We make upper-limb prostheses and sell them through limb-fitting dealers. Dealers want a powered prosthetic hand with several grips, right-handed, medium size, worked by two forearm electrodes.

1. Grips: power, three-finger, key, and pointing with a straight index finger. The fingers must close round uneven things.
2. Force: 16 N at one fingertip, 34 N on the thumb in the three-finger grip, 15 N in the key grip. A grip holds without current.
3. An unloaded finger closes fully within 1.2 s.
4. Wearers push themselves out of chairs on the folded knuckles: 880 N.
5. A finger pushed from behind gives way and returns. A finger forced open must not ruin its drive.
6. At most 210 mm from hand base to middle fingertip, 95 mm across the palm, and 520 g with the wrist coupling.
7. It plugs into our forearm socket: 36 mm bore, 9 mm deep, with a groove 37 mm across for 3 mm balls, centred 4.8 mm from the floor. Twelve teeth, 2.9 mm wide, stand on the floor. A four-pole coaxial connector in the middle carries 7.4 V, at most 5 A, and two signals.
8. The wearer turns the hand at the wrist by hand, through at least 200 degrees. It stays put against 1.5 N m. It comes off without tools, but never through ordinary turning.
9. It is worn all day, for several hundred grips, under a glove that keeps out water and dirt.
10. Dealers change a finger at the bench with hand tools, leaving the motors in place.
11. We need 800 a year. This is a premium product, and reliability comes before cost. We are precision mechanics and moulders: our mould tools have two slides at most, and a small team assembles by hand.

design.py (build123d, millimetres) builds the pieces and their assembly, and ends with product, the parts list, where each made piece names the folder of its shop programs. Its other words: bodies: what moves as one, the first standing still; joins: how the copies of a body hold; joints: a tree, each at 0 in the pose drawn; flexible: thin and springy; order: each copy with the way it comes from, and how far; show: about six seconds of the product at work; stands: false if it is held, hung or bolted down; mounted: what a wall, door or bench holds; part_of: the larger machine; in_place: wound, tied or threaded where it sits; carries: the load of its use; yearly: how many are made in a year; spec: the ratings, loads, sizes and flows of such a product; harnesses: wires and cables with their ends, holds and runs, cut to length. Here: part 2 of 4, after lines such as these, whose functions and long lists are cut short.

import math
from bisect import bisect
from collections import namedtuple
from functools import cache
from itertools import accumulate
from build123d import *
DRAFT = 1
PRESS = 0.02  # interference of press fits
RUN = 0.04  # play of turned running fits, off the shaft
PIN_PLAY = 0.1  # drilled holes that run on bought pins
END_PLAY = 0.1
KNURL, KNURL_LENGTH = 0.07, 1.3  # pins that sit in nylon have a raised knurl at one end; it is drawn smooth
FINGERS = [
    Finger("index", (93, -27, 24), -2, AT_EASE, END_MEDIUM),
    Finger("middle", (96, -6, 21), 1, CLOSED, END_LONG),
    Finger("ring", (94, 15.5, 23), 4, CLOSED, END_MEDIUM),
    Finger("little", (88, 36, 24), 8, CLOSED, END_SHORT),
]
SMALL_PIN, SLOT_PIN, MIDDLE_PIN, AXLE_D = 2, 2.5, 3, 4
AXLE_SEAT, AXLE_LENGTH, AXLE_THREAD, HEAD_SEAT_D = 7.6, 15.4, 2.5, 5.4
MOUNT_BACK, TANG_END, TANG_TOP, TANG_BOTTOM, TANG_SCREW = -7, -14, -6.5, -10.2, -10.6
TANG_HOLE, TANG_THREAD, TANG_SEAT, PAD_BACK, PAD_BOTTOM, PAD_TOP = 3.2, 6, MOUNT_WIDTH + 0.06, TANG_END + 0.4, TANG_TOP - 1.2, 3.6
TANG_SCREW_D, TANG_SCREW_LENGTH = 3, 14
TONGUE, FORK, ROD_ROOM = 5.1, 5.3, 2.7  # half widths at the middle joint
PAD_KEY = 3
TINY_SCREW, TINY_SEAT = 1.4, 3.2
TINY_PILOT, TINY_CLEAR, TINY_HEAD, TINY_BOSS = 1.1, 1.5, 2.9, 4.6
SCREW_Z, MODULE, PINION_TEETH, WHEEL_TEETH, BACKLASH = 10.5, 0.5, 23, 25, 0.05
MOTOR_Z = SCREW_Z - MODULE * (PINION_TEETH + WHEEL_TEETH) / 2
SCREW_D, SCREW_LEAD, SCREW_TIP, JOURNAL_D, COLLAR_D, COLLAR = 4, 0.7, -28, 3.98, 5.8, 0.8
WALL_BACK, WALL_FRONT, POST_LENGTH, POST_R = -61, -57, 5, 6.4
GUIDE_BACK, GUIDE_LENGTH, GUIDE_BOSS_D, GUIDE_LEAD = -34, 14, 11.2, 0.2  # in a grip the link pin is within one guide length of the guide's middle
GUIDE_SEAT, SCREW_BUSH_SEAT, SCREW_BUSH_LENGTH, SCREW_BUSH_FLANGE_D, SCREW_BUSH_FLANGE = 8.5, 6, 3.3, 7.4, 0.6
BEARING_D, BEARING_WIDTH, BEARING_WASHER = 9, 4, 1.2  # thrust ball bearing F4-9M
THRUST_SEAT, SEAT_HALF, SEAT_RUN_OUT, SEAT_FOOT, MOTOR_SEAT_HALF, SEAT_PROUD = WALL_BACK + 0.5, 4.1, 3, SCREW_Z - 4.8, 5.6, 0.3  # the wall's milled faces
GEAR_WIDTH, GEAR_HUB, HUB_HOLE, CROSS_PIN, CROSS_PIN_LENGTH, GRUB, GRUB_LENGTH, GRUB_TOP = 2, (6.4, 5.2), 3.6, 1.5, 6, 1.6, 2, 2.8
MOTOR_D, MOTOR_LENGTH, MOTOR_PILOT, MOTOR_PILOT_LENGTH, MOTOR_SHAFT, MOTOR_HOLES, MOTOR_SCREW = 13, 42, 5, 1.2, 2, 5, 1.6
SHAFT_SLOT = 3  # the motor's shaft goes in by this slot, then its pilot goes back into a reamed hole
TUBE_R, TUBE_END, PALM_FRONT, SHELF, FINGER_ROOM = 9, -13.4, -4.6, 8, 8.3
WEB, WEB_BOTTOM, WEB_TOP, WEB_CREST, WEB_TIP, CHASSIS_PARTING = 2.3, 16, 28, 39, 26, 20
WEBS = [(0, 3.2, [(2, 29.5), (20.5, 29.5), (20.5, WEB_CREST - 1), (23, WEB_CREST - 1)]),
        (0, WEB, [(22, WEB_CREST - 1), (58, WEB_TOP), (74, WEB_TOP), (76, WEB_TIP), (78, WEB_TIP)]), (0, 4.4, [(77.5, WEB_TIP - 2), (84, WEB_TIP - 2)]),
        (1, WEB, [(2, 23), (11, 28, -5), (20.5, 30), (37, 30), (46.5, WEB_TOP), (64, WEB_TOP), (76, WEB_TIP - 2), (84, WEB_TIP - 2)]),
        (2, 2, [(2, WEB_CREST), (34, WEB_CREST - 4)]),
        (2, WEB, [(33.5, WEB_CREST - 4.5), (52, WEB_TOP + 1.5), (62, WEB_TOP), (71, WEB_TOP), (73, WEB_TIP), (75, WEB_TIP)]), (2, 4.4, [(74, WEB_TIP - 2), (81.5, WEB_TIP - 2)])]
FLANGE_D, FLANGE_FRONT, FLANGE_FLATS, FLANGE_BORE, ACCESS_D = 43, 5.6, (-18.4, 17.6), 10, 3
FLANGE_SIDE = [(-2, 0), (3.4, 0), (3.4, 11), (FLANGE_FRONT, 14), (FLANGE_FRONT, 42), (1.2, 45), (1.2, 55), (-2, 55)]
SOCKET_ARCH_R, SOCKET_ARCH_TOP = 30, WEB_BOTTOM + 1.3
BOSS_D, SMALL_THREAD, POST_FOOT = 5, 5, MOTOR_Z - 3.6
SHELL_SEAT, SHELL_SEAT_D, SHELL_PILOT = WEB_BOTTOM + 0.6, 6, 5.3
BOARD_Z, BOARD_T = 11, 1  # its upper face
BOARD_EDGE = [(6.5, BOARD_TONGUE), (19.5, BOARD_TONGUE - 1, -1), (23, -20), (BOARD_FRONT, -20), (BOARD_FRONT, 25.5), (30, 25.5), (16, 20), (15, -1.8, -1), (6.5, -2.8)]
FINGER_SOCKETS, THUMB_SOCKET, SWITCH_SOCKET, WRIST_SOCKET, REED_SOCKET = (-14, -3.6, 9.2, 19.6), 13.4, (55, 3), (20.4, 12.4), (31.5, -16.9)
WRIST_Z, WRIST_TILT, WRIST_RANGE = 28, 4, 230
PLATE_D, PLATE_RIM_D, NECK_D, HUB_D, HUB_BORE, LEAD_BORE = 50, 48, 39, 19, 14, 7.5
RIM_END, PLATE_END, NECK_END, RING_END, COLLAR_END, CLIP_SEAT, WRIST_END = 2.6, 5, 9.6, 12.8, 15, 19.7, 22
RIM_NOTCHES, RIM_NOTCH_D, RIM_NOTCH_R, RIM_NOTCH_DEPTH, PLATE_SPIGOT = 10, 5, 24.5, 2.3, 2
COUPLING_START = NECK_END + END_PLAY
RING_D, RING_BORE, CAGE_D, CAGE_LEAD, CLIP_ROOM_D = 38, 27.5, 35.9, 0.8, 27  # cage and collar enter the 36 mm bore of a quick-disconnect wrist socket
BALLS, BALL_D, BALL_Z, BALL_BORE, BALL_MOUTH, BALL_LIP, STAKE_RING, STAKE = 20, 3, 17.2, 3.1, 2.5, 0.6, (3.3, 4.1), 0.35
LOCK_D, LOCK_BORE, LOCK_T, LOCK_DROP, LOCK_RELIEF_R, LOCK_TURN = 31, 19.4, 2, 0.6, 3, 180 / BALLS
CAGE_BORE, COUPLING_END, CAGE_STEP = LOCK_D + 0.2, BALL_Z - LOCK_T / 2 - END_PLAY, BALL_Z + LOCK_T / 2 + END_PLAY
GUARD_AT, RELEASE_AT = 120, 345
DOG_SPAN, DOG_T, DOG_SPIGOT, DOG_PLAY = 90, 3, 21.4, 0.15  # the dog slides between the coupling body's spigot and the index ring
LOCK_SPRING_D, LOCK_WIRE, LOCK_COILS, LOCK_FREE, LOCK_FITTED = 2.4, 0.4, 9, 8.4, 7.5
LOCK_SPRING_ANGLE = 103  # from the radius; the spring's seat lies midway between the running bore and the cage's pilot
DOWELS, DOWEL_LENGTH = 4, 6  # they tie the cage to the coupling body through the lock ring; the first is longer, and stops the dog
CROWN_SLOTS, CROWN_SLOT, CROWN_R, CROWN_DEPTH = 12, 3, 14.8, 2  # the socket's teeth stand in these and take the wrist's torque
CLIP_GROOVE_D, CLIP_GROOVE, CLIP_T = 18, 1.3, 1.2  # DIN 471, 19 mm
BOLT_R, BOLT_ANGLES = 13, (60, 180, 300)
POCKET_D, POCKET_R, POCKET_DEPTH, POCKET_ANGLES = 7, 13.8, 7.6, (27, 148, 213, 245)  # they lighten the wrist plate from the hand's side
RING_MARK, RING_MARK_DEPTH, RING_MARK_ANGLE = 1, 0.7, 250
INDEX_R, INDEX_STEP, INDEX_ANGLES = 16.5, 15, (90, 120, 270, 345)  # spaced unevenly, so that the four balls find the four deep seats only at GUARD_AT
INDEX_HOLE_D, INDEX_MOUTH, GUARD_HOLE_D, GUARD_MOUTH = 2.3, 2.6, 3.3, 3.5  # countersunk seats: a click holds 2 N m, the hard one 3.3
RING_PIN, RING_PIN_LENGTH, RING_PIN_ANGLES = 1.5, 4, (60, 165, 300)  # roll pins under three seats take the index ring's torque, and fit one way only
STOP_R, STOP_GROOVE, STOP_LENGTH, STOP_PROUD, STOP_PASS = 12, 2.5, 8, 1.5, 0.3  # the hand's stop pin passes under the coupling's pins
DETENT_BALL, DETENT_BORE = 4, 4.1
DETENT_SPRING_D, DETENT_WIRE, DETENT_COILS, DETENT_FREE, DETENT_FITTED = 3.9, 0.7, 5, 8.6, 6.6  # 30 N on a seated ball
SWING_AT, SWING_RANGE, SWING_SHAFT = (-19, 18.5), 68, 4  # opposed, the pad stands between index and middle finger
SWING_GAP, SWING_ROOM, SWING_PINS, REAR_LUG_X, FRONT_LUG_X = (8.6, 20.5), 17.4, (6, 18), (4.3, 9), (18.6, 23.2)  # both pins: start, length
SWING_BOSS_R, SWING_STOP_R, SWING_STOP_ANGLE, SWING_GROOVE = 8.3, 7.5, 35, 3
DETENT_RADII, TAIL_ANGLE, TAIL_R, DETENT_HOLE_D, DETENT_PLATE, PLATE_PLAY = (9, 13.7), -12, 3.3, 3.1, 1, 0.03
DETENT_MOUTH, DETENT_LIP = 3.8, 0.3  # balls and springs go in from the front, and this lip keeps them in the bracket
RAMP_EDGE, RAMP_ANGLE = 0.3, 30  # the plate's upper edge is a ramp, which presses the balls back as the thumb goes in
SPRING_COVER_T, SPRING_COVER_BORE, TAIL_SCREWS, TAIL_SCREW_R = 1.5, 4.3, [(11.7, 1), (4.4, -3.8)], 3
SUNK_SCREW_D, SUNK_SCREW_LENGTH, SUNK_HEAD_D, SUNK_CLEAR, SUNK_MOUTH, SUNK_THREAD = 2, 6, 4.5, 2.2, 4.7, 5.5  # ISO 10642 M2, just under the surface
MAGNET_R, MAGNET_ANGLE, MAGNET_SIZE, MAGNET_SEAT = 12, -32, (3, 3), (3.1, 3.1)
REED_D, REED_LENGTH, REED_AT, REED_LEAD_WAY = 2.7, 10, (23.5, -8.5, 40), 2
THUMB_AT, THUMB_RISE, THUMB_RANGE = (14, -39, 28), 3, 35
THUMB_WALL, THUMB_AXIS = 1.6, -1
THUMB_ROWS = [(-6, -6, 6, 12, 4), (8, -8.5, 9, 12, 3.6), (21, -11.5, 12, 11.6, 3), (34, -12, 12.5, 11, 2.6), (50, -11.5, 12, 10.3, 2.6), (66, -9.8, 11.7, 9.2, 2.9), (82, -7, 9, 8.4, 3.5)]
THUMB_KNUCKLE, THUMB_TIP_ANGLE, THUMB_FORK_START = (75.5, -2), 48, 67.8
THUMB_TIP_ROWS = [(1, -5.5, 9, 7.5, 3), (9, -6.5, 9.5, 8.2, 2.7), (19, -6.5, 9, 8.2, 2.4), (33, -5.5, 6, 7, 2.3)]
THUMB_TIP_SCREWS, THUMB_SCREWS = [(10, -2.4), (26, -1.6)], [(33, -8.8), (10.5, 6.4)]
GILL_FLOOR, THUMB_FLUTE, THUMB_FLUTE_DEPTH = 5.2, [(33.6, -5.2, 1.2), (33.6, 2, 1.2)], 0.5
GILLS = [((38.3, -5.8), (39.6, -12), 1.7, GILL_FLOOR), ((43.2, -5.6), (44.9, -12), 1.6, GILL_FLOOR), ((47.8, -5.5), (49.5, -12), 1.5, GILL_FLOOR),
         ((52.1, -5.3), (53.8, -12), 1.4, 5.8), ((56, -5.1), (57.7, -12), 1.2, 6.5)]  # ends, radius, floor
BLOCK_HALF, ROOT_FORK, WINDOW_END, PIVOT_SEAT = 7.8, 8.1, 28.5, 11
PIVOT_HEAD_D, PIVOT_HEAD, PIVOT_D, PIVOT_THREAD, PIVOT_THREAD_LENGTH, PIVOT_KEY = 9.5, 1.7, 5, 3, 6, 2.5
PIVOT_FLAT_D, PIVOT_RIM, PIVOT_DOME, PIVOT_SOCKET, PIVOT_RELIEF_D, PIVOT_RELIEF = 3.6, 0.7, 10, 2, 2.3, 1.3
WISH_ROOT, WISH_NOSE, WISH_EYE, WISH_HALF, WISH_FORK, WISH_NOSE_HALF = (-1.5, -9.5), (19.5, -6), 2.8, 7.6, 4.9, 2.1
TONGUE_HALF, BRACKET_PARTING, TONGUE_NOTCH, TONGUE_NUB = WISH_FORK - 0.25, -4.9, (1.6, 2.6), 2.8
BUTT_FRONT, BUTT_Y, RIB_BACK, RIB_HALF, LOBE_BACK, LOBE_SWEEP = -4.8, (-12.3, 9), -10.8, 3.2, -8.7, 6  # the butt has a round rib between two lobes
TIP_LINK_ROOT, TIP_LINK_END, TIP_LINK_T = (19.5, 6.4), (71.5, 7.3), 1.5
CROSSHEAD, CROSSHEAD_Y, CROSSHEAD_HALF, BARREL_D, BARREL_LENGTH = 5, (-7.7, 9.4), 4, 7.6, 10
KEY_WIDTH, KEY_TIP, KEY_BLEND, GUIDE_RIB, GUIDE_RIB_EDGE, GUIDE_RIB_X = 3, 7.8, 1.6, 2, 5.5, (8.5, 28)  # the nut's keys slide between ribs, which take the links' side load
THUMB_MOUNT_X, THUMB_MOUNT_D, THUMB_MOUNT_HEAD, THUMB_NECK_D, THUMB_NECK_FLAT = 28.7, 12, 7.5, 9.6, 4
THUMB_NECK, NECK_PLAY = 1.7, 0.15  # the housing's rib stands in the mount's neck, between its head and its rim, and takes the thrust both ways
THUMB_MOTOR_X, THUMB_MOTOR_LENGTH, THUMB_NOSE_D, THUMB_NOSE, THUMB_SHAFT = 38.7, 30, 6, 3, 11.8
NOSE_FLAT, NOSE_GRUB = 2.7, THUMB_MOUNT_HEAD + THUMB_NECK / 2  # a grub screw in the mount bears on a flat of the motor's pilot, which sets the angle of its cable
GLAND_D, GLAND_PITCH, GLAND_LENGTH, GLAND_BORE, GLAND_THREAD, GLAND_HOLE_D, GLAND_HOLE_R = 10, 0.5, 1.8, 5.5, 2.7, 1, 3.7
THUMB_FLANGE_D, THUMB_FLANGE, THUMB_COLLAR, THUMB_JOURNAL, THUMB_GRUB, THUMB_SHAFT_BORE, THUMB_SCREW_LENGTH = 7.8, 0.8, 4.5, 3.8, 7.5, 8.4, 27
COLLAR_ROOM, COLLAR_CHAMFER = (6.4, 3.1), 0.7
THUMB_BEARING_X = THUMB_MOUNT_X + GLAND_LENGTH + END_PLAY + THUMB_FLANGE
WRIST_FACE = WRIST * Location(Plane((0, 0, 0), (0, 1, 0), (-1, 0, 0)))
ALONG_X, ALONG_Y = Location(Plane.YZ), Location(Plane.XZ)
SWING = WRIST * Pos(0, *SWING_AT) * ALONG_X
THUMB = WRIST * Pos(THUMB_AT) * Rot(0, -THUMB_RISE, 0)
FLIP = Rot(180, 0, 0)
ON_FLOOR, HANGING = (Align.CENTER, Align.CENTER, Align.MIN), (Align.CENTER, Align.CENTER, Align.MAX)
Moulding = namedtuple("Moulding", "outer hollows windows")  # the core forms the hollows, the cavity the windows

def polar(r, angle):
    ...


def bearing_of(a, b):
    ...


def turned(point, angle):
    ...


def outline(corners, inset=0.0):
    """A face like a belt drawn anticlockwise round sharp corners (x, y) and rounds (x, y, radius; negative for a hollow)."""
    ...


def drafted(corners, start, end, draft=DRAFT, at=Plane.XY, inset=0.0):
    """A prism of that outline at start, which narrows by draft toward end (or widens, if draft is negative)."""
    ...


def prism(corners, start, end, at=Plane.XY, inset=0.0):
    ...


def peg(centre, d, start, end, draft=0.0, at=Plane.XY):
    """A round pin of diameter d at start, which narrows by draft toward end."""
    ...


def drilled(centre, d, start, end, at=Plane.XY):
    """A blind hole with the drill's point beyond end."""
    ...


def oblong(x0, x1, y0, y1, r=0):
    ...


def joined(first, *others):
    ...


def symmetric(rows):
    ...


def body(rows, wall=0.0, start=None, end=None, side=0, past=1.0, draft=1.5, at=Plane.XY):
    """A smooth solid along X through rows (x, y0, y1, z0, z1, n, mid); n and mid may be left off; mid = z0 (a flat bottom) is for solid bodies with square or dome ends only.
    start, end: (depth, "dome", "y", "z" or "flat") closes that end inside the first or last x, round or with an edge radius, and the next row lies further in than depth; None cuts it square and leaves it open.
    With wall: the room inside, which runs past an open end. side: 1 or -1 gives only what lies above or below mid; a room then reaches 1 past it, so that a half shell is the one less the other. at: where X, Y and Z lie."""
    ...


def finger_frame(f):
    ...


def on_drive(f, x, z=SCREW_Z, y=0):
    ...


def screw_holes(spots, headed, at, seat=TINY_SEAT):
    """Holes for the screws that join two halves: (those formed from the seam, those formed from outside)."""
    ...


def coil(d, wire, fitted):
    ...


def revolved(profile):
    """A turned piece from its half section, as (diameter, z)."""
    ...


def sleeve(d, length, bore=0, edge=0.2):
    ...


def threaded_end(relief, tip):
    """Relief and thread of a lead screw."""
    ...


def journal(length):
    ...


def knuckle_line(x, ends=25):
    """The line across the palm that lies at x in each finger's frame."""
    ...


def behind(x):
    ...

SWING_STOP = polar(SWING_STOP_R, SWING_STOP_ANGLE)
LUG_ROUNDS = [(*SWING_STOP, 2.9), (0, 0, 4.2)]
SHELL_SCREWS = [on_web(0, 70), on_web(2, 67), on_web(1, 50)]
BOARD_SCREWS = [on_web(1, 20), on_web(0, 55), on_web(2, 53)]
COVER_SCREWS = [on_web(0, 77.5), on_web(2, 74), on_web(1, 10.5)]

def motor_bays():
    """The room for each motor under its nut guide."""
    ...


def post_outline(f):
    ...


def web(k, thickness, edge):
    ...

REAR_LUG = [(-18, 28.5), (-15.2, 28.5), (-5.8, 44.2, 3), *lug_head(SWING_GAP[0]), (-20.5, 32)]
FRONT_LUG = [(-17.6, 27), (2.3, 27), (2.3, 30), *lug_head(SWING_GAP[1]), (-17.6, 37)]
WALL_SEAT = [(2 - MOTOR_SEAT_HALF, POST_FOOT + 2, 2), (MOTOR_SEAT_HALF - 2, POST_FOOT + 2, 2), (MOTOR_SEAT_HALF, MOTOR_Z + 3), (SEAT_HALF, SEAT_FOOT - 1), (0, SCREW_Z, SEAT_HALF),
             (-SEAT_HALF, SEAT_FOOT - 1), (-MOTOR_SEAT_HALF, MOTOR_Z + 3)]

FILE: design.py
def chassis_casting(stock=0.0):
    """The chassis before machining, with stock on its seats"""
    with BuildPart() as casting:
        with BuildSketch(Plane.YZ.offset(FLANGE_FRONT)):  # wrist flange
            with Locations((0, WRIST_Z)):
                Circle(FLANGE_D / 2)
            add(outline(oblong(*FLANGE_FLATS, 0, 60)), mode=Mode.INTERSECT)
        extrude(amount=-FLANGE_FRONT - 2)
        add(prism(FLANGE_SIDE, -30, 30, Plane.XZ), mode=Mode.INTERSECT)
        add([prism(REAR_LUG, *REAR_LUG_X, Plane.YZ), prism(FRONT_LUG, *FRONT_LUG_X, Plane.YZ)])
        add(peg(REED_AT[:2], REED_D + 0.1, REED_AT[2], 60), mode=Mode.SUBTRACT)  # bed of the reed switch
        add(peg(REED_AT[:2], REED_LEAD_WAY, 0, 60), mode=Mode.SUBTRACT)  # its leads lie in this groove, clear of the gears
        add([web(*sizes) for sizes in WEBS])
        with Locations(Pos(*WRIST_SOCKET, SOCKET_ARCH_TOP - SOCKET_ARCH_R) * ALONG_Y):  # an arch over the board's wrist socket
            Cylinder(SOCKET_ARCH_R, 10, align=HANGING, mode=Mode.SUBTRACT)
        bar = prism([*knuckle_line(PAD_BACK + 0.4, 5.5)[::-1], *knuckle_line(0, 5.5)], WEB_BOTTOM + 1.5, WEB_TIP - 1.5)
        add(bar & prism(behind(PALM_FRONT), 0, 40, inset=PALM_FRONT - MOUNT_BACK + 0.4))
        for f in FINGERS:
            at = Plane(on_drive(f, 0, 0))
            add(prism(post_outline(f), WALL_BACK, WALL_FRONT - SEAT_PROUD, at))
            add(prism(WALL_SEAT, WALL_FRONT - 1, WALL_FRONT + stock, at))
            add(prism(post_outline(f), GUIDE_BACK, GUIDE_BACK + POST_LENGTH, at))
            add(peg((0, SCREW_Z), GUIDE_BOSS_D, GUIDE_BACK, GUIDE_BACK + GUIDE_LENGTH, at=at))
            add(prism(oblong(-6, 6, PAD_BOTTOM, PAD_TOP), PAD_BACK, MOUNT_BACK + stock, at))
        add(motor_bays(), mode=Mode.SUBTRACT)
        add([peg(s, BOSS_D, WEB_BOTTOM, WEB_TOP) for s in SHELL_SCREWS])
        add([peg(s, BOSS_D, BOARD_Z, WEB_TOP if s[0] < FRONT_LUG_X[1] else CHASSIS_PARTING + 1) for s in BOARD_SCREWS])
        add([peg(s, BOSS_D, WEB_BOTTOM, 24) for s in COVER_SCREWS])
    return casting.part


def access_holes():
    """Where the reamer for a motor's pilot and a straight driver for its screws pass the wrist flange: place, diameter."""
    through = lambda f, y: on_drive(f, -f.knuckle[0], MOTOR_Z, y)
    drivers = [(through(f, y), ACCESS_D) for f in FINGERS for y in (-MOTOR_HOLES, MOTOR_HOLES)]
    return [*drivers[1:-2], *((through(f, 0), MOTOR_PILOT + 0.2) for f in FINGERS[1:3])]


def small_threads():
    return [(s, BOARD_Z) for s in BOARD_SCREWS] + [(s, WEB_BOTTOM) for s in COVER_SCREWS]


def make_chassis():
    face, swing = Plane(WRIST_FACE), Plane(SWING)
    with BuildPart() as chassis:
        add(chassis_casting())
        add(prism(oblong(-30, 30, -30, 30), 0, 10, face), mode=Mode.SUBTRACT)
        add(prism(oblong(-8, 26, -SWING_ROOM, 20), *SWING_GAP, swing), mode=Mode.SUBTRACT)
        holes = [peg((0, 0), FLANGE_BORE, 1, -8, at=face), *(peg(polar(BOLT_R, a), 3, 1, -8, at=face) for a in BOLT_ANGLES),
                 peg((0, 0), SWING_SHAFT - PRESS, 4, 26, at=swing), peg(SWING_STOP, SLOT_PIN - PRESS, 4, 26, at=swing),
                 *(peg((0, 0), d, -2, 8, at=Plane(place)) for place, d in access_holes()),
                 *(peg(s, 2.4, 10, 30).fuse(peg(s, SHELL_SEAT_D, WEB_BOTTOM - 1, SHELL_SEAT)) for s in SHELL_SCREWS),
                 *(peg(s, 2, z, z + SMALL_THREAD).fuse(drilled(s, 1.6, z, z + SMALL_THREAD + 1)) for s, z in small_threads())]
        for f in FINGERS:
            at, seat = Plane(on_drive(f, 0, 0)), TANG_SEAT / 2
            holes += [peg((0, SCREW_Z), GUIDE_SEAT, GUIDE_BACK - 1, GUIDE_BACK + GUIDE_LENGTH + 1, at=at),
                      peg((0, SCREW_Z), SCREW_BUSH_SEAT, WALL_BACK - 1, WALL_FRONT + 1, at=at),
                      prism([(THRUST_SEAT - SEAT_RUN_OUT, y, SEAT_RUN_OUT) for y in (-SEAT_HALF, SEAT_HALF)], SEAT_FOOT, 20, Plane(finger_frame(f))),
                      peg((0, MOTOR_Z), MOTOR_PILOT, WALL_BACK - 1, WALL_FRONT + 1, at=at),
                      prism(oblong(-SHAFT_SLOT / 2, SHAFT_SLOT / 2, -10, MOTOR_Z), WALL_BACK - 1, WALL_FRONT + 1, at),
                      *(peg((y, MOTOR_Z), MOTOR_SCREW + 0.2, WALL_BACK - 1, WALL_FRONT + 1, at=at) for y in (-MOTOR_HOLES, MOTOR_HOLES)),
                      prism(oblong(-seat, seat, -12, TANG_TOP), TANG_END - 1, 0, at),
                      peg((TANG_SCREW, 0), TANG_SCREW_D, TANG_TOP, PAD_TOP + 1, at=Plane(finger_frame(f))),
                      drilled((TANG_SCREW, 0), TANG_HOLE, TANG_TOP, PAD_TOP - TANG_THREAD, at=Plane(finger_frame(f)))]
        add(holes, mode=Mode.SUBTRACT)
    return chassis.part


def motor_nets(digit):
    """The six poles of a motor's plug: winding, encoder supply, encoder channels."""
    name = digit.upper()
    return [f"{name}_M1", f"{name}_M2", "+3V3", "GND", f"{name}_A", f"{name}_B"]


def make_control_board():
    """It lies turned over, with its connectors toward the back cover"""
    with BuildPart() as board:
        with BuildSketch():
            add(outline([(x, -y, *r) for x, y, *r in reversed(BOARD_EDGE)]))
            with Locations([(x, -y) for x, y in BOARD_SCREWS]):
                Circle(1.1, mode=Mode.SUBTRACT)
        extrude(amount=BOARD_T)
    return board.part


# ======== Detents
def ball_over(hole):
    """How far a detent ball's centre stands from the mouth of that hole."""
    return math.sqrt(DETENT_BALL**2 - hole**2) / 2


DETENT_HEAD = -ball_over(DETENT_SPRING_D - 2 * DETENT_WIRE)
DETENT_FOOT = DETENT_HEAD - DETENT_FITTED
SWING_BALL = SWING_GAP[0] + DETENT_PLATE + ball_over(DETENT_HOLE_D)
# Each detent's frame is at its ball, with z away from the spring.
SWING_DETENTS = [SWING * Pos(*polar(r, TAIL_ANGLE), SWING_BALL) * FLIP for r in DETENT_RADII]
WRIST_DETENTS = [WRIST_FACE * Pos(*polar(INDEX_R, a), COUPLING_START - ball_over(INDEX_MOUTH)) for a in INDEX_ANGLES]
TAIL_SETTINGS = (TAIL_ANGLE - SWING_RANGE, TAIL_ANGLE)
DETENT_HOLES = [polar(r, a) for r in DETENT_RADII for a in TAIL_SETTINGS]
DETENT_PLATE_EDGE = [(*polar(DETENT_RADII[1], TAIL_SETTINGS[0]), 3), (*polar(6, sum(TAIL_SETTINGS) / 2), DETENT_RADII[1] - 3.2), (*polar(DETENT_RADII[1], TAIL_SETTINGS[1]), 3), *LUG_ROUNDS]


def ramp_edge():
    """The ends of the plate's edge that the balls cross on their way in."""
    edge = outline(DETENT_PLATE_EDGE).edges().filter_by(GeomType.LINE).sort_by(Axis((0, 0, 0), (1, 1, 0)))[-1]
    return edge.vertices().sort_by(Axis.Y)


def make_detent_spring():
    return coil(DETENT_SPRING_D, DETENT_WIRE, DETENT_FITTED)


def make_detent_plate():
    """It is bonded to the rear lug on two setting pins; the swing shaft and the stop pin then take their place, and its torque"""
    with BuildPart() as plate:
        with BuildSketch():
            add(outline(DETENT_PLATE_EDGE))
        extrude(amount=DETENT_PLATE)
        start, end = (tuple(v) for v in ramp_edge())
        with Locations(Pos(*start[:2], RAMP_EDGE) * Rot(0, 0, bearing_of(start, end)) * Rot(RAMP_ANGLE, 0, 0)):
            Box(40, 6, 3, align=ON_FLOOR, mode=Mode.SUBTRACT)
        Hole((SWING_SHAFT + PLATE_PLAY) / 2)
        with Locations(SWING_STOP):
            Hole((SLOT_PIN + PLATE_PLAY) / 2)
        with Locations(DETENT_HOLES):
            Hole(DETENT_HOLE_D / 2)
    return plate.part


# ======== Thumb
SWING_IN_THUMB = Plane(THUMB.inverse() * SWING)
BOSS_ENDS = (SWING_GAP[0] + DETENT_PLATE + END_PLAY, SWING_GAP[1] - SPRING_COVER_T)
TIP_PIN = turned((TIP_LINK_END[0] - THUMB_KNUCKLE[0], TIP_LINK_END[1] - THUMB_KNUCKLE[1]), -THUMB_TIP_ANGLE)


def on_thumb_drive(x):
    return THUMB * Pos(x, THUMB_AXIS) * ALONG_X


def groove_ends(r, start, sweep, width, pin=SMALL_PIN):
    """The angles of the end centres of a groove in which a pin travels through sweep."""
    spare = math.degrees((width - pin) / 2 / r)
    return start + spare, start + sweep - spare


def arc_groove(r, ends, width, z0, z1, at=Plane.XY):
    with BuildPart() as groove:
        with BuildSketch(at.offset(z0)):
            SlotArc(Edge.make_three_point_arc(*(polar(r, a) for a in (ends[0], sum(ends) / 2, ends[1]))), width)
        extrude(amount=z1 - z0)
    return groove.part


SWING_GROOVE_ENDS = groove_ends(SWING_STOP_R, SWING_STOP_ANGLE, SWING_RANGE, SWING_GROOVE, SLOT_PIN)
TAIL_ROUNDS = [(0, 0, 5), (*polar(MAGNET_R, MAGNET_ANGLE), 2.6), (*polar(DETENT_RADII[1], TAIL_ANGLE), TAIL_R), (*TAIL_SCREWS[0], TAIL_SCREW_R)]
BOSS_ROUNDS = [*TAIL_ROUNDS, (*polar(10.4, 33), -2), (0, 0, SWING_BOSS_R), (*polar(9.4, 91), -1), (*polar(10, 104), 1)]
SPRING_COVER_EDGE = [*TAIL_ROUNDS, (*SWING_STOP, -1.8)]


def butt(back, sweep, half, corner, edge):
    with BuildPart() as lobe:
        with BuildSketch(Plane.YZ.offset(BUTT_FRONT)):
            add(outline(oblong(*BUTT_Y, -half, half, corner)))
        extrude(amount=back)
        split(bisect_by=Plane((back, BUTT_Y[0], 0), z_dir=(*polar(1, sweep), 0)))
        fillet(lobe.faces().sort_by(Axis.X)[0].edges(), edge)
    return lobe.part


def thumb_bracket_casting(stock=0.0):
    """The bracket before machining, with stock on both faces of its boss and tail."""
    boss = [(*tuple(SWING_IN_THUMB.from_local_coords((x, y, sum(BOSS_ENDS) / 2)))[1:], r) for x, y, r in BOSS_ROUNDS]
    arm = prism([(2, -BLOCK_HALF), (8, -BLOCK_HALF - 4, -4), *boss, (5.5, BLOCK_HALF - 6, 6), (2, BLOCK_HALF)], -12, 12, Plane.YZ)
    with BuildPart() as bracket:
        add([butt(LOBE_BACK, LOBE_SWEEP, BLOCK_HALF, 4.5, 4), butt(RIB_BACK, 0, RIB_HALF, 3, 2)])
        add(prism(oblong(-2, 9, -BLOCK_HALF, BLOCK_HALF, 4.5), -5, -2.5, Plane.YZ))
        add(prism([(-5, -6), (0, -2, 4), (4, 6), (-5, 6)], -BLOCK_HALF, BLOCK_HALF))  # pivot block
        add(prism([(-5, -12.3), (2.3, -10.8, 1.5), (3.8, 0), (-5, 0)], -TONGUE_HALF, TONGUE_HALF))  # tongue for the wishbone
        add(prism(oblong(-14, -8, -TONGUE_NOTCH[1], TONGUE_NOTCH[1], 0.8), TONGUE_NOTCH[0], 5, Plane.YZ), mode=Mode.SUBTRACT)
        add(peg((-10.6, 0), TONGUE_NUB, TONGUE_NOTCH[0], 3.4, DRAFT, Plane.YZ))
        add(arm & prism(oblong(-50, -8, -50, 50), *BOSS_ENDS, SWING_IN_THUMB))
        add(arm & prism(oblong(-8, 50, -50, 50), BOSS_ENDS[0] - stock, BOSS_ENDS[1] + stock, SWING_IN_THUMB))
    return bracket.part


def make_thumb_bracket():
    at, (rear, front) = SWING_IN_THUMB, SWING_GAP
    with BuildPart() as bracket:
        add(thumb_bracket_casting())
        Hole(PIVOT_THREAD / 2)
        with Locations(WISH_ROOT):
            Hole((SLOT_PIN - PRESS) / 2)
        add(peg((0, 0), SWING_SHAFT + PRESS, rear, front, at=at), mode=Mode.SUBTRACT)
        add(arc_groove(SWING_STOP_R, SWING_GROOVE_ENDS, SWING_GROOVE, rear, front, at), mode=Mode.SUBTRACT)
        for d, start in ((DETENT_MOUTH, rear), (DETENT_BORE, BOSS_ENDS[0] + DETENT_LIP)):
            add([peg(polar(r, TAIL_ANGLE), d, start, front, at=at) for r in DETENT_RADII], mode=Mode.SUBTRACT)
        add([peg(s, SUNK_SCREW_D, front, BOSS_ENDS[1] - SUNK_THREAD, at=at).fuse(drilled(s, 1.6, front, BOSS_ENDS[1] - SUNK_THREAD - 1, at)) for s in TAIL_SCREWS], mode=Mode.SUBTRACT)
        add(drilled(polar(MAGNET_R, MAGNET_ANGLE), MAGNET_SEAT[0], front, BOSS_ENDS[1] - MAGNET_SEAT[1], at), mode=Mode.SUBTRACT)
    return bracket.part


def make_spring_cover():
    """It shuts the detent springs and the magnet into the bracket, and is its thrust face on the front lug; bronze lets the magnet's field pass"""
    with BuildPart() as cover:
        with BuildSketch():
            add(outline(SPRING_COVER_EDGE))
        extrude(amount=SPRING_COVER_T)
        Hole(SPRING_COVER_BORE / 2)
        with Locations([(*s, SPRING_COVER_T) for s in TAIL_SCREWS]):
            CounterSinkHole(SUNK_CLEAR / 2, SUNK_MOUTH / 2, counter_sink_angle=90)
    return cover.part


def wishbone_casting():
    (x, _), nose = WISH_ROOT, WISH_NOSE_HALF
    with BuildPart() as wishbone:
        with BuildSketch():
            add(outline([(*WISH_ROOT, WISH_EYE), (7, -9.8, 2.5), (*WISH_NOSE, 2), (16.5, -4.6, -1)]))
        extrude(amount=WISH_HALF + 1, both=True)
        with BuildSketch(Plane.XZ):
            add(outline([(x - 4, -WISH_HALF), (5, 5 - WISH_HALF, 5), (16, -nose - 6, -6), (24, -nose), (24, nose), (16, nose + 6, -6), (5, WISH_HALF - 5, 5), (x - 4, WISH_HALF),
                         (x - 4, WISH_FORK), (x + 5.4, WISH_FORK - 0.8, -0.8), (x + 5.4, 0.8 - WISH_FORK, -0.8), (x - 4, -WISH_FORK)]))
        extrude(amount=20, mode=Mode.INTERSECT)
    return wishbone.part


def make_wishbone():
    with BuildPart() as wishbone:
        add(wishbone_casting())
        with Locations(WISH_ROOT):
            Hole((SLOT_PIN + PIN_PLAY) / 2)
        with Locations(WISH_NOSE):
            Hole((SMALL_PIN + PIN_PLAY) / 2)
    return wishbone.part


@cache
def thumb_half(upper):
    """A half of the thumb's housing, on +z; the lower one is mirrored from it."""
    rows, (x, y) = symmetric(THUMB_ROWS), THUMB_KNUCKLE
    outer = body(rows, start=(6, "z"), side=1) & drafted([(-10, -16), (64, -16), (x, y, 4.7), (64, 15), (-10, 15)], -1, 14)
    room = body(rows, THUMB_WALL, start=(6, "z"), side=1) & drafted(oblong(7, THUMB_MOTOR_X + THUMB_MOTOR_LENGTH + 0.5, -20, 20), -2, 14)
    neck_x = THUMB_MOUNT_X + THUMB_MOUNT_HEAD
    reach = 0 if upper else 15  # the upper ribs leave a way for the flat cable
    motor_room = prism([(THUMB_AXIS - 6.8, -4), (THUMB_AXIS + 6.8, -4), (THUMB_AXIS, 0, MOTOR_D / 2 + 0.1)], neck_x, 65, Plane.YZ)
    rim_room = motor_room & drafted(oblong(neck_x + THUMB_NECK - NECK_PLAY, THUMB_MOTOR_X + 1, -15, 15), -2, 14, 0.6)
    thrust_rib = drafted(oblong(neck_x + NECK_PLAY, THUMB_MOTOR_X - NECK_PLAY, -15, reach), -2, 14, -0.6) - rim_room
    neck = prism(oblong(-9, 9, -5, THUMB_NECK_FLAT + 0.05), 30, 40, Plane.YZ) & prism([(THUMB_AXIS - 5.1, -4), (THUMB_AXIS + 5.1, -4), (THUMB_AXIS, 0, THUMB_NECK_D / 2 + 0.1)], 30, 40, Plane.YZ)
    cradle = drafted(oblong(60, 61.4, -15, reach), -2, 14, -0.6) - motor_room
    link_way = drafted(oblong(30, 66, 2, 16), -3, 2)
    bosses = [peg(s, TINY_BOSS - 1.4, -2, 14, -DRAFT).fuse(peg(s, TINY_BOSS, TINY_SEAT - 1.2, 14, -DRAFT)) for s in THUMB_SCREWS]
    mount_room = prism([(THUMB_AXIS - 6.5, -1), (THUMB_AXIS + 6.5, -1), (THUMB_AXIS, 0, THUMB_MOUNT_D / 2 + 0.35)], THUMB_MOUNT_X - 1, neck_x, Plane.YZ)
    root_fork = drafted(oblong(-9, 8, -16, 16), -1, ROOT_FORK)
    window = prism([(0, -1), (WINDOW_END + 0.2, -1), (WINDOW_END - 6, ROOT_FORK - 6, 6), (0, ROOT_FORK)], 5, 16, Plane.XZ)
    keyway = KEY_WIDTH / 2 + END_PLAY
    guides = [drafted(oblong(*GUIDE_RIB_X, y, y + GUIDE_RIB), GUIDE_RIB_EDGE, 14, -0.6) for y in (THUMB_AXIS - keyway - GUIDE_RIB, THUMB_AXIS + keyway)]
    tip_fork = drafted(oblong(THUMB_FORK_START, 84, -16, 16), -1, FORK)
    tip_notch = prism([(THUMB_FORK_START - 2.7, -1), (72, -1), (72, FORK), (THUMB_FORK_START + 1, FORK - 3.6, 3.6)], 3, 16, Plane.XZ)
    holes, wells = screw_holes(THUMB_SCREWS, upper, Plane.XY)
    hollows = joined(room - [thrust_rib - neck - link_way, cradle - link_way, *guides, *bosses], mount_room, root_fork, window, tip_fork, tip_notch, *holes)
    gills = [drafted([(*a, r), (*b, r)], floor, 14, -DRAFT) for a, b, r, floor in GILLS]
    seats = [peg((0, 0), PIVOT_HEAD_D + 0.4, PIVOT_SEAT, 14, -5), peg(THUMB_KNUCKLE, HEAD_SEAT_D, AXLE_SEAT, 14, -5)]
    cable_slot = [drafted(oblong(21, 33, 4.6, 16, 1), 2.8, 14, -DRAFT)] if upper else []
    flute = drafted(THUMB_FLUTE, 7, 14, -DRAFT) - body(rows, THUMB_FLUTE_DEPTH, start=(6, "z"), side=1)
    dimple = [] if upper else [peg(THUMB_SCREWS[0], 2, GILL_FLOOR, 14, -DRAFT)]
    return Moulding(outer, hollows, [*gills, flute, *dimple, *seats, *wells, *cable_slot])

def thumb_housing_half(upper):
    form = thumb_half(upper)
    with BuildPart() as half:
        add(form.outer)
        add(form.hollows, mode=Mode.SUBTRACT)
        add(form.windows, mode=Mode.SUBTRACT)
        Hole(PIVOT_D / 2)
        with Locations(THUMB_KNUCKLE):
            Hole(AXLE_D / 2)
        if not upper:
            mirror(about=Plane.XY, mode=Mode.REPLACE)
    return half.part


def make_thumb_housing_upper():
    return thumb_housing_half(True)


def make_thumb_housing_lower():
    return thumb_housing_half(False)


THUMB_PAD_SEAT = [(15, 6, 2), (25.6, -0.6, -2.8), (28.8, -8), (38, -8), (38, 14), (12, 14)]  # the pad runs round the tip, where the fingers meet it
THUMB_PAD_ROOT = [(17, 0.6, 0.8), (22.5, 0, 0.8), (21.3, 5), (19, 5.3)]
THUMB_NAIL = [(14.5, -10), (38, -10), (38, -1.8), (16, -6.8, 1)]


def thumb_tip_skin(side=0):
    return body(symmetric(THUMB_TIP_ROWS), end=(7, "dome"), side=side)


@cache
def thumb_tip_form(upper):
    cheek = drafted([(-9, -10), (4.6, -10), (5.8, 15), (-9, 15)], TONGUE, 11, -DRAFT)
    ear = drafted([(0, 0, 5), (7, -1, 3), (8, 5, 2.5), (*TIP_PIN, 2.7)], 0, TONGUE + 0.5)
    outer = joined(thumb_tip_skin(1), ear) - cheek
    link_room = drafted([(-8, 5.6), (7.3, 5.6), (7.3, 16), (-8, 16)], -1, TIP_LINK_T / 2 + 0.25)
    pocket = drafted([(-1, -0.8, 2), (13, -2.4, 2), (13, 0.4, 2), (10, 3.4, 1.5), (0.5, 2, 2)], -1, 2.6, 3)
    deep = drafted([(8.5, -2, 1.5), (13, -2.2, 1.6), (13, 0.4, 1.6), (9.5, 3.2, 1.3)], 0, 5.6, 3)
    pocket = joined(pocket, deep) - peg(THUMB_TIP_SCREWS[0], TINY_BOSS, -2, 8, -DRAFT)
    holes, wells = screw_holes(THUMB_TIP_SCREWS, upper, Plane.XY)
    hollows = joined(link_room, pocket, drafted(THUMB_PAD_ROOT, -1, PAD_KEY + 2), *holes)
    nail = drafted(THUMB_NAIL, 0, 11, -DRAFT)
    return Moulding(outer, hollows, [drafted(THUMB_PAD_SEAT, 0, 11, -DRAFT), nail, *wells])


def thumb_tip_half(upper):
    form = thumb_tip_form(upper)
    with BuildPart() as half:
        add(form.outer)
        add(form.hollows, mode=Mode.SUBTRACT)
        add(form.windows, mode=Mode.SUBTRACT)
        Hole(AXLE_D / 2)
        with Locations(TIP_PIN):
            Hole((SMALL_PIN - PRESS) / 2)
        if upper:
            mirror(about=Plane.XY, mode=Mode.REPLACE)
    return half.part


def make_thumb_tip():
    return thumb_tip_half(False)


def make_thumb_tip_cap():
    return thumb_tip_half(True)


def make_thumb_pad():
    with BuildPart() as pad:
        add(thumb_tip_skin())
        add(prism(THUMB_PAD_SEAT, -11, 11), mode=Mode.INTERSECT)
        add([drafted(THUMB_NAIL, 0, side * 11, -DRAFT) for side in (1, -1)], mode=Mode.SUBTRACT)
        add(prism(THUMB_PAD_ROOT, -PAD_KEY - 2, PAD_KEY + 2, inset=0.08))
    return pad.part


NUT_FORKS = [(WISH_NOSE[1] - THUMB_AXIS, 2 * WISH_NOSE_HALF + 0.4), (TIP_LINK_ROOT[1] - THUMB_AXIS, TIP_LINK_T + 0.3)]  # pin, slot width
NUT_FORK_DEPTH, NUT_FORK_RUN_OUT = 2.3, 0.3
OPEN_ROOT = turned(WISH_ROOT, THUMB_RANGE)
THUMB_STROKE = OPEN_ROOT[0] + math.sqrt(math.dist(WISH_ROOT, WISH_NOSE) ** 2 - (WISH_NOSE[1] - OPEN_ROOT[1]) ** 2) - WISH_NOSE[0]
NUT_FACE = THUMB_MOUNT_X - THUMB_STROKE - WISH_NOSE[0]  # this face of the nut meets the motor mount when the thumb is open


def with_keys(root, right, left):
    """An outline of the thumb nut: its two keys, whose blends are centred at root, and the rounds on each side of them."""
    key, blend = KEY_WIDTH / 2, KEY_WIDTH / 2 + KEY_BLEND
    return [(key - 0.5, 0.5 - KEY_TIP, 0.5), (blend, -root, -KEY_BLEND), *right, (blend, root, -KEY_BLEND), (key - 0.5, KEY_TIP - 0.5, 0.5),
            (0.5 - key, KEY_TIP - 0.5, 0.5), (-blend, root, -KEY_BLEND), *left, (-blend, -root, -KEY_BLEND), (0.5 - key, 0.5 - KEY_TIP, 0.5)]


CROSSHEAD_CORNERS = oblong(*CROSSHEAD_Y, -CROSSHEAD_HALF, CROSSHEAD_HALF, 1)
CROSSHEAD_EDGE = with_keys(CROSSHEAD_HALF + KEY_BLEND, CROSSHEAD_CORNERS[1:3], CROSSHEAD_CORNERS[::-3])
BARREL_EDGE = with_keys(4.5, *[[(0, 0, BARREL_D / 2)]] * 2)


def make_thumb_nut():
    """A keyed barrel with a crosshead, whose forks take the wishbone and the tip link; its origin lies between their pins."""
    with BuildPart() as nut:
        with BuildSketch(Plane.XY.offset(-CROSSHEAD / 2)):
            add(outline(CROSSHEAD_EDGE))
        extrude(amount=CROSSHEAD / 2 + NUT_FACE)
        with BuildSketch(Plane.XY.offset(-CROSSHEAD / 2)):
            add(outline(BARREL_EDGE))
        extrude(amount=-BARREL_LENGTH)
        with BuildSketch(Plane.XY.offset(NUT_FACE)):
            for pin, width in NUT_FORKS:
                with Locations((pin + math.copysign(5 - NUT_FORK_DEPTH, pin), 0)):
                    Rectangle(10, width)
        extrude(amount=-NUT_FACE - CROSSHEAD / 2 - NUT_FORK_RUN_OUT, mode=Mode.SUBTRACT)
        with Locations((0, 0, NUT_FACE)):
            CounterBoreHole(SCREW_D / 2, COLLAR_ROOM[0] / 2, COLLAR_ROOM[1])
        with Locations([Pos(pin, 0) * ALONG_Y for pin, _ in NUT_FORKS]):
            Hole((SMALL_PIN - PRESS) / 2)
    return nut.part


THUMB_COLLAR_D, THUMB_RELIEF = GLAND_BORE - RUN, THUMB_JOURNAL + THUMB_FLANGE + THUMB_COLLAR
THUMB_SCREW_HEAD = [(THUMB_FLANGE_D, THUMB_JOURNAL + THUMB_FLANGE), (THUMB_COLLAR_D, THUMB_JOURNAL + THUMB_FLANGE), (THUMB_COLLAR_D, THUMB_RELIEF - COLLAR_CHAMFER), (SCREW_D, THUMB_RELIEF)]


def make_thumb_lead_screw():
    """Its flange lies between the thrust bearing and the gland, so that no thrust reaches the motor."""
    with BuildPart() as screw:
        add(revolved([(0, 0), *journal(THUMB_JOURNAL), (THUMB_FLANGE_D, THUMB_JOURNAL), *THUMB_SCREW_HEAD, *threaded_end(THUMB_RELIEF, THUMB_SCREW_LENGTH)]))
        add(drilled((0, 0), MOTOR_SHAFT, 0, THUMB_SHAFT_BORE), mode=Mode.SUBTRACT)
        with Locations(Pos(0, 0, THUMB_GRUB) * ALONG_Y):
            Cylinder(GRUB / 2, THUMB_COLLAR_D, align=ON_FLOOR, mode=Mode.SUBTRACT)
    return screw.part


GLAND_HOLES = [(0, side * GLAND_HOLE_R) for side in (1, -1)]


def make_thumb_gland():
    """It carries the thumb's screw and holds it against a knock from behind; a pin spanner sets its end play"""
    with BuildPart() as gland:
        add(sleeve(GLAND_D, GLAND_LENGTH, GLAND_BORE))
        with Locations(GLAND_HOLES):
            Hole(GLAND_HOLE_D / 2)
    return gland.part


THUMB_THRUST_SEAT = THUMB_BEARING_X + BEARING_WIDTH - THUMB_MOUNT_X
THUMB_MOUNT_SEAT = [(GLAND_D - GLAND_PITCH, THUMB_THRUST_SEAT - 2), (BEARING_D + RUN, THUMB_THRUST_SEAT - 1.7), (BEARING_D + RUN, THUMB_THRUST_SEAT), (THUMB_NOSE_D, THUMB_THRUST_SEAT)]


def make_thumb_motor_mount():
    length, rim = THUMB_MOTOR_X - THUMB_MOUNT_X, THUMB_MOUNT_HEAD + THUMB_NECK
    with BuildPart() as mount:
        add(revolved([(THUMB_MOUNT_D - 0.6, 0), (THUMB_MOUNT_D, 0.3), (THUMB_MOUNT_D, THUMB_MOUNT_HEAD), (THUMB_NECK_D, THUMB_MOUNT_HEAD), (THUMB_NECK_D, rim), (THUMB_MOUNT_D, rim), (THUMB_MOUNT_D, length),
                      (THUMB_NOSE_D, length), *THUMB_MOUNT_SEAT[::-1], (GLAND_D - GLAND_PITCH, GLAND_THREAD), (GLAND_D, GLAND_THREAD), (GLAND_D, 0)]))
        with Locations([(0, side * (THUMB_NECK_FLAT + 2), THUMB_MOUNT_HEAD) for side in (1, -1)]):
            Box(THUMB_MOUNT_D, 4, THUMB_NECK, align=ON_FLOOR, mode=Mode.SUBTRACT)
        with Locations(Pos(0, 0, NOSE_GRUB) * ALONG_X):
            Cylinder(GRUB / 2, THUMB_NECK_D, align=HANGING, mode=Mode.SUBTRACT)
    return mount.part


def tip_link_outline():
    (x0, _), (x1, _) = TIP_LINK_ROOT, TIP_LINK_END
    return [(*TIP_LINK_ROOT, 2.1), (x0 + 6, 1.4, -5), (x1 - 3.4, 3.3, -3), (*TIP_LINK_END, 2.1), (x1 - 5, 13.7, -5), (x0 + 5, 6.7, 2)]


def make_thumb_tip_link():
    with BuildPart() as link:
        with BuildSketch():
            add(outline(tip_link_outline()))
            with Locations(TIP_LINK_ROOT, TIP_LINK_END):
                Circle((SMALL_PIN + PIN_PLAY) / 2, mode=Mode.SUBTRACT)
        extrude(amount=TIP_LINK_T)
    return link.part


PIVOT_SHOULDER = PIVOT_SEAT - BLOCK_HALF + END_PLAY


def make_thumb_pivot():
    """A broad-headed shoulder screw; its origin is under the head."""
    relief, tip = -PIVOT_SHOULDER - PIVOT_RELIEF, -PIVOT_SHOULDER - PIVOT_THREAD_LENGTH
    with BuildPart() as pivot:
        with BuildSketch(Plane.XZ):
            with BuildLine():
                shank = Polyline([(d / 2, z) for d, z in [
                    (PIVOT_FLAT_D, PIVOT_HEAD), (0, PIVOT_HEAD), (0, tip), (PIVOT_THREAD - 0.8, tip), (PIVOT_THREAD, tip + 0.4), (PIVOT_THREAD, relief), (PIVOT_RELIEF_D, relief),
                    (PIVOT_RELIEF_D, -PIVOT_SHOULDER), (PIVOT_D - RUN, -PIVOT_SHOULDER), (PIVOT_D - RUN, 0), (PIVOT_HEAD_D, 0), (PIVOT_HEAD_D, PIVOT_RIM)]])
                RadiusArc(shank @ 0, shank @ 1, PIVOT_DOME)
            make_face()
        revolve(axis=Axis.Z)
        with BuildSketch(Plane.XY.offset(PIVOT_HEAD)):
            RegularPolygon(PIVOT_KEY / 2, 6, major_radius=False)
        extrude(amount=-PIVOT_SOCKET, mode=Mode.SUBTRACT)
        add(drilled((0, 0), PIVOT_KEY + 0.05, PIVOT_HEAD, PIVOT_HEAD - PIVOT_SOCKET - 0.6), mode=Mode.SUBTRACT)
    return pivot.part


# ======== Quick-disconnect wrist
HUB, SPIGOT = HUB_D - 3 * RUN, FLANGE_BORE - RUN
PLATE_HUB_SIDE = [(HUB - 0.6, WRIST_END), (HUB, WRIST_END - 0.3), (HUB, NECK_END), (NECK_D, NECK_END), (NECK_D, PLATE_END), (PLATE_D - 1, PLATE_END), (PLATE_D, PLATE_END - 0.5)]
PLATE_HAND_SIDE = [(SPIGOT - 0.6, -PLATE_SPIGOT), (SPIGOT, 0.3 - PLATE_SPIGOT), (SPIGOT, 0), (PLATE_RIM_D, 0), (PLATE_RIM_D, RIM_END), (PLATE_D - 0.6, RIM_END), (PLATE_D, RIM_END + 0.3)]
CAGE_SEAT = CAGE_BORE - 2 * RUN  # before anodising
COUPLING_SPIGOT = [(DOG_SPIGOT - 0.4, COUPLING_START), (DOG_SPIGOT, COUPLING_START + 0.2), (DOG_SPIGOT, RING_END), (CAGE_D, RING_END)]
COUPLING_PILOT = [(CAGE_SEAT - 0.8, COUPLING_END), (CAGE_SEAT, COUPLING_END - 0.4), (CAGE_SEAT, COLLAR_END), (CAGE_D, COLLAR_END)]
BALL_R, DOWEL_START, STOP_START = (LOCK_D + BALL_D) / 2, CLIP_SEAT - END_PLAY - DOWEL_LENGTH, NECK_END + STOP_PROUD + STOP_PASS
PIN_HALF, ROLL_PIN_HALF = (math.degrees(math.asin(r / STOP_R)) for r in (SMALL_PIN / 2, SMALL_PIN / 2 + PRESS))
DOG_START = -WRIST_RANGE / 2 - PIN_HALF - DOG_SPAN  # it rests against the coupling's stop pin all through the working range
DOG_TRAVEL = RELEASE_AT - 360 + PIN_HALF - DOG_START
RELEASE_PIN_ANGLE = DOG_START + DOG_SPAN + DOG_TRAVEL + ROLL_PIN_HALF - LOCK_TURN
DOWEL_ANGLES = [DOG_START - PIN_HALF + 360 * k / DOWELS for k in range(DOWELS)]
GUARD_ANGLES = [(a + GUARD_AT) % 360 for a in INDEX_ANGLES]
CLICK_ANGLES = [a for a in range(0, 360, INDEX_STEP) if a not in (*GUARD_ANGLES, *RING_PIN_ANGLES)]
INDEX_SEATS = [(CLICK_ANGLES, INDEX_HOLE_D, INDEX_MOUTH), (RING_PIN_ANGLES, RING_PIN, INDEX_MOUTH), (GUARD_ANGLES, GUARD_HOLE_D, GUARD_MOUTH)]
RELEASE_SLOT_ENDS = groove_ends(STOP_R, RELEASE_PIN_ANGLE, LOCK_TURN, STOP_GROOVE)
LOCK_SPRING = Rot(0, 0, RELEASE_PIN_ANGLE) * Pos(STOP_R, 0, COUPLING_END - STOP_GROOVE / 2) * Rot(0, 0, LOCK_SPRING_ANGLE) * Pos(SMALL_PIN / 2, 0)  # x runs along it from the release pin
SOCKET_START, SOCKET_END, PLUG_END, LEAD_PLUG = 10, 24, 30.5, (7, 6, 4.4)
PLUG_TONGUES, PLUG_KEY = ((3.8, 3.4), (5, 2.5)), 1.2  # signal and battery: neither enters the other's pocket
LEAD_BUSH_BORE, LEAD_BUSH_MOUTH, LEAD_BUSH_FUNNEL, LEAD_BUSH_ENDS = 5.5, 10, 5.5, (-FLANGE_FRONT - 0.4, SOCKET_START - END_PLAY)
LEAD_BUSH_SIDE = [(LEAD_BORE - 0.7, LEAD_BUSH_ENDS[0]), (LEAD_BORE - 0.1, LEAD_BUSH_ENDS[0] + 0.3), (LEAD_BORE - 0.1, RIM_END), (HUB_BORE - 1, RIM_END), (HUB_BORE - 1, LEAD_BUSH_ENDS[1])]


def make_wrist_plate():
    with BuildPart() as plate:
        add(revolved([(LEAD_BORE, -PLATE_SPIGOT), *PLATE_HAND_SIDE, *PLATE_HUB_SIDE[::-1], (HUB_BORE, WRIST_END), (HUB_BORE, RIM_END), (LEAD_BORE, RIM_END)]))
        with BuildSketch(Plane.XY.offset(CLIP_SEAT)):
            Circle(HUB_D)
            Circle(CLIP_GROOVE_D / 2, mode=Mode.SUBTRACT)
        extrude(amount=CLIP_GROOVE, mode=Mode.SUBTRACT)
        with PolarLocations(RIM_NOTCH_R, RIM_NOTCHES):
            Cylinder(RIM_NOTCH_D / 2, RIM_NOTCH_DEPTH, align=ON_FLOOR, mode=Mode.SUBTRACT)
        with Locations([(*polar(BOLT_R, a), NECK_END) for a in BOLT_ANGLES]):
            CounterBoreHole(3.4 / 2, 3, NECK_END - PLATE_END)
        with Locations([polar(INDEX_R, a) for a in INDEX_ANGLES]):
            Hole(DETENT_BORE / 2)
        with Locations([polar(POCKET_R, a) for a in POCKET_ANGLES]):
            Cylinder(POCKET_D / 2, POCKET_DEPTH, align=ON_FLOOR, mode=Mode.SUBTRACT)
        with Locations((STOP_R, 0)):
            Hole((SMALL_PIN - PRESS) / 2)
    return plate.part


def make_coupling_body():
    with BuildPart() as coupling:
        add(revolved([(HUB_D + 1, COUPLING_START), *COUPLING_SPIGOT, *COUPLING_PILOT[::-1], (HUB_D, COUPLING_END), (HUB_D, COUPLING_START + 0.5)]))
        add(arc_groove(STOP_R, RELEASE_SLOT_ENDS, STOP_GROOVE, RING_END, COUPLING_END), mode=Mode.SUBTRACT)
        with BuildSketch(Plane(LOCK_SPRING)):  # spring pocket, with a cross cut for a flat seat
            with Locations(((LOCK_FITTED - SMALL_PIN / 2) / 2, 0)):
                SlotOverall(LOCK_FITTED + SMALL_PIN / 2, STOP_GROOVE)
            with Locations((LOCK_FITTED - STOP_GROOVE / 2, 0)):
                SlotCenterToCenter(LOCK_SPRING_D - LOCK_WIRE, STOP_GROOVE, rotation=90)
        extrude(amount=STOP_GROOVE / 2, both=True, mode=Mode.SUBTRACT)
        with Locations([polar(STOP_R, a) for a in DOWEL_ANGLES]):
            Hole((SMALL_PIN - PRESS) / 2)
        with Locations([polar(INDEX_R, a) for a in RING_PIN_ANGLES]):
            Hole(RING_PIN / 2)
    return coupling.part


def stop_dog_face(kerf=0.0):
    """The dog in the flat, a quarter of a ring; with kerf, the path of the beam."""
    with BuildSketch() as flat:
        Circle((RING_BORE + kerf) / 2 - DOG_PLAY)
        Circle((DOG_SPIGOT - kerf) / 2 + DOG_PLAY, mode=Mode.SUBTRACT)
        add(outline([(0, 0), (RING_D, 0), polar(RING_D, DOG_SPAN)], -kerf / 2), mode=Mode.INTERSECT)
    return flat.face()


def make_stop_dog():
    """The hand's stop pin pushes it ahead either way, so that the wrist has more than a turn between its stop and its release"""
    with BuildPart() as dog:
        extrude(stop_dog_face(), DOG_T, (0, 0, 1))
    return dog.part


def lock_ring_face(stock=0.0, kerf=0.0):
    """The lock ring in the flat, with stock on its lands; with kerf, the path of the beam."""
    notch = SMALL_PIN + 0.4 - kerf
    with BuildSketch() as flat:
        Circle((LOCK_D + stock + kerf) / 2)
        Circle((LOCK_BORE - kerf) / 2, mode=Mode.SUBTRACT)
        with PolarLocations(LOCK_D / 2 - LOCK_DROP + LOCK_RELIEF_R, BALLS):
            Circle(LOCK_RELIEF_R - kerf / 2, mode=Mode.SUBTRACT)
        with Locations([Rot(0, 0, a - LOCK_TURN / 2) * Pos(STOP_R + notch / 2, 0) for a in DOWEL_ANGLES]):
            RectangleRounded(6, notch + STOP_R * math.radians(LOCK_TURN), notch / 2, align=(Align.MAX, Align.CENTER), mode=Mode.SUBTRACT)
    return flat.face()


def make_lock_ring():
    with BuildPart() as ring:
        extrude(lock_ring_face(), LOCK_T, (0, 0, 1))
        with Locations(polar(STOP_R, RELEASE_PIN_ANGLE)):
            Hole(SMALL_PIN / 2)
    return ring.part


def make_lock_spring():
    return coil(LOCK_SPRING_D, LOCK_WIRE, LOCK_FITTED)


def make_index_ring():
    """The hardened track of the wrist's detents, whose springs keep it against the coupling body."""
    with BuildPart() as ring:
        with BuildSketch(Plane.XY.offset(RING_END)):
            Circle(RING_D / 2)
            Circle(RING_BORE / 2, mode=Mode.SUBTRACT)
        extrude(amount=COUPLING_START - RING_END)
        chamfer(ring.edges().group_by(Axis.Z)[-1], 0.3)
        for angles, hole, mouth in INDEX_SEATS:
            with Locations([Pos(*polar(INDEX_R, a), COUPLING_START) * FLIP for a in angles]):
                CounterSinkHole(hole / 2, mouth / 2, counter_sink_angle=90)
        with BuildSketch():  # notch across the rim
            with PolarLocations(RING_D / 2, 1, RING_MARK_ANGLE):
                SlotOverall(2 * RING_MARK_DEPTH, RING_MARK)
        extrude(amount=RING_END, mode=Mode.SUBTRACT)
    return ring.part


def ball_places():
    return [Rot(0, 0, 360 * (k + 0.5) / BALLS) * Pos(BALL_R, 0, BALL_Z) for k in range(BALLS)]


CAGE_INSIDE = [(CAGE_BORE + 0.4, COLLAR_END), (CAGE_BORE, COLLAR_END + 0.2), (CAGE_BORE, CAGE_STEP), (HUB_D, CAGE_STEP)]
BALL_BORE_END = -BALL_D / 2 - 0.2


def ball_cage_blank():
    with BuildPart() as cage:
        add(revolved([(CAGE_D, COLLAR_END), (CAGE_D, WRIST_END - CAGE_LEAD), (CAGE_D - 2 * CAGE_LEAD, WRIST_END), (CLIP_ROOM_D, WRIST_END), (CLIP_ROOM_D, CLIP_SEAT), (HUB_D, CLIP_SEAT), *CAGE_INSIDE[::-1]]))
        add([drilled((0, 0), BALL_BORE, BALL_D, BALL_BORE_END, Plane(place * ALONG_X)) for place in ball_places()], mode=Mode.SUBTRACT)
        with Locations([polar(STOP_R, a) for a in DOWEL_ANGLES]):
            Hole((SMALL_PIN - PRESS) / 2)
        add(arc_groove(STOP_R, RELEASE_SLOT_ENDS, STOP_GROOVE, CAGE_STEP, CLIP_SEAT), mode=Mode.SUBTRACT)
        with BuildSketch(Plane.XY.offset(WRIST_END)):
            with PolarLocations(CROWN_R - 1.5, CROWN_SLOTS):
                SlotCenterToCenter(3, CROWN_SLOT)
        extrude(amount=-CROWN_DEPTH, mode=Mode.SUBTRACT)
    return cage.part


def make_ball_cage():
    """A ring punch stakes each bore's mouth over its ball."""
    face, (inner, outer) = math.sqrt(CAGE_D**2 - BALL_BORE**2) / 2 - BALL_R, STAKE_RING
    lip = revolved([(BALL_MOUTH, face), (BALL_BORE, face - BALL_LIP), (inner, face - BALL_LIP), (inner, face)])
    punch = revolved([(inner, face - STAKE), (outer, face - STAKE), (outer, face + STAKE), (BALL_MOUTH, face + STAKE)])
    with BuildPart() as cage:
        add(ball_cage_blank())
        with Locations([place * ALONG_X for place in ball_places()]):
            add(lip)
            add(punch, mode=Mode.SUBTRACT)
    return cage.part


def make_lead_bush():
    """It lines the wrist's bore, where the leads pass, and the coaxial socket shuts it in"""
    start, end = LEAD_BUSH_ENDS
    with BuildPart() as bush:
        add(revolved([(LEAD_BUSH_BORE, start), *LEAD_BUSH_SIDE, (LEAD_BUSH_BORE, end)]))
        add(drilled((0, 0), LEAD_BUSH_MOUTH, end, LEAD_BUSH_FUNNEL), mode=Mode.SUBTRACT)
    return bush.part


# ======== Bought parts
def screw(d, length, head_d, head, key=0, crown=0.2):
    """A socket screw, or with no key a cross-recessed one."""
    with BuildPart() as piece:
        Cylinder(head_d / 2, head, align=ON_FLOOR)
        fillet(piece.edges().sort_by(Axis.Z)[-1], crown)
        Cylinder(d / 2, length, align=HANGING)
        with BuildSketch(Plane.XY.offset(head)):
            if key:
                RegularPolygon(key / 2, 6, major_radius=False)
            else:
                Rectangle(head_d / 2, d / 4)
                Rectangle(d / 4, head_d / 2)
        extrude(amount=-0.6 * head, mode=Mode.SUBTRACT)
    return piece.part


def make_countersunk_screw():
    with BuildPart() as piece:
        add(revolved([(0, 0), (SUNK_HEAD_D, 0), (SUNK_SCREW_D, (SUNK_SCREW_D - SUNK_HEAD_D) / 2), (SUNK_SCREW_D, -SUNK_SCREW_LENGTH), (0, -SUNK_SCREW_LENGTH)]))
        with BuildSketch():
            RegularPolygon(1.3 / 2, 6, major_radius=False)
        extrude(amount=-0.8, mode=Mode.SUBTRACT)
    return piece.part


def knurled_pin(d, length):
    with BuildPart() as pin:
        add(sleeve(d, length))
        with Locations((0, 0, 0.2)):
            Cylinder((d + KNURL) / 2, KNURL_LENGTH, align=ON_FLOOR)
    return pin.part


def make_grub_screw():
    with BuildPart() as grub:
        Cylinder(GRUB / 2, GRUB_LENGTH, align=HANGING)
    return grub.part
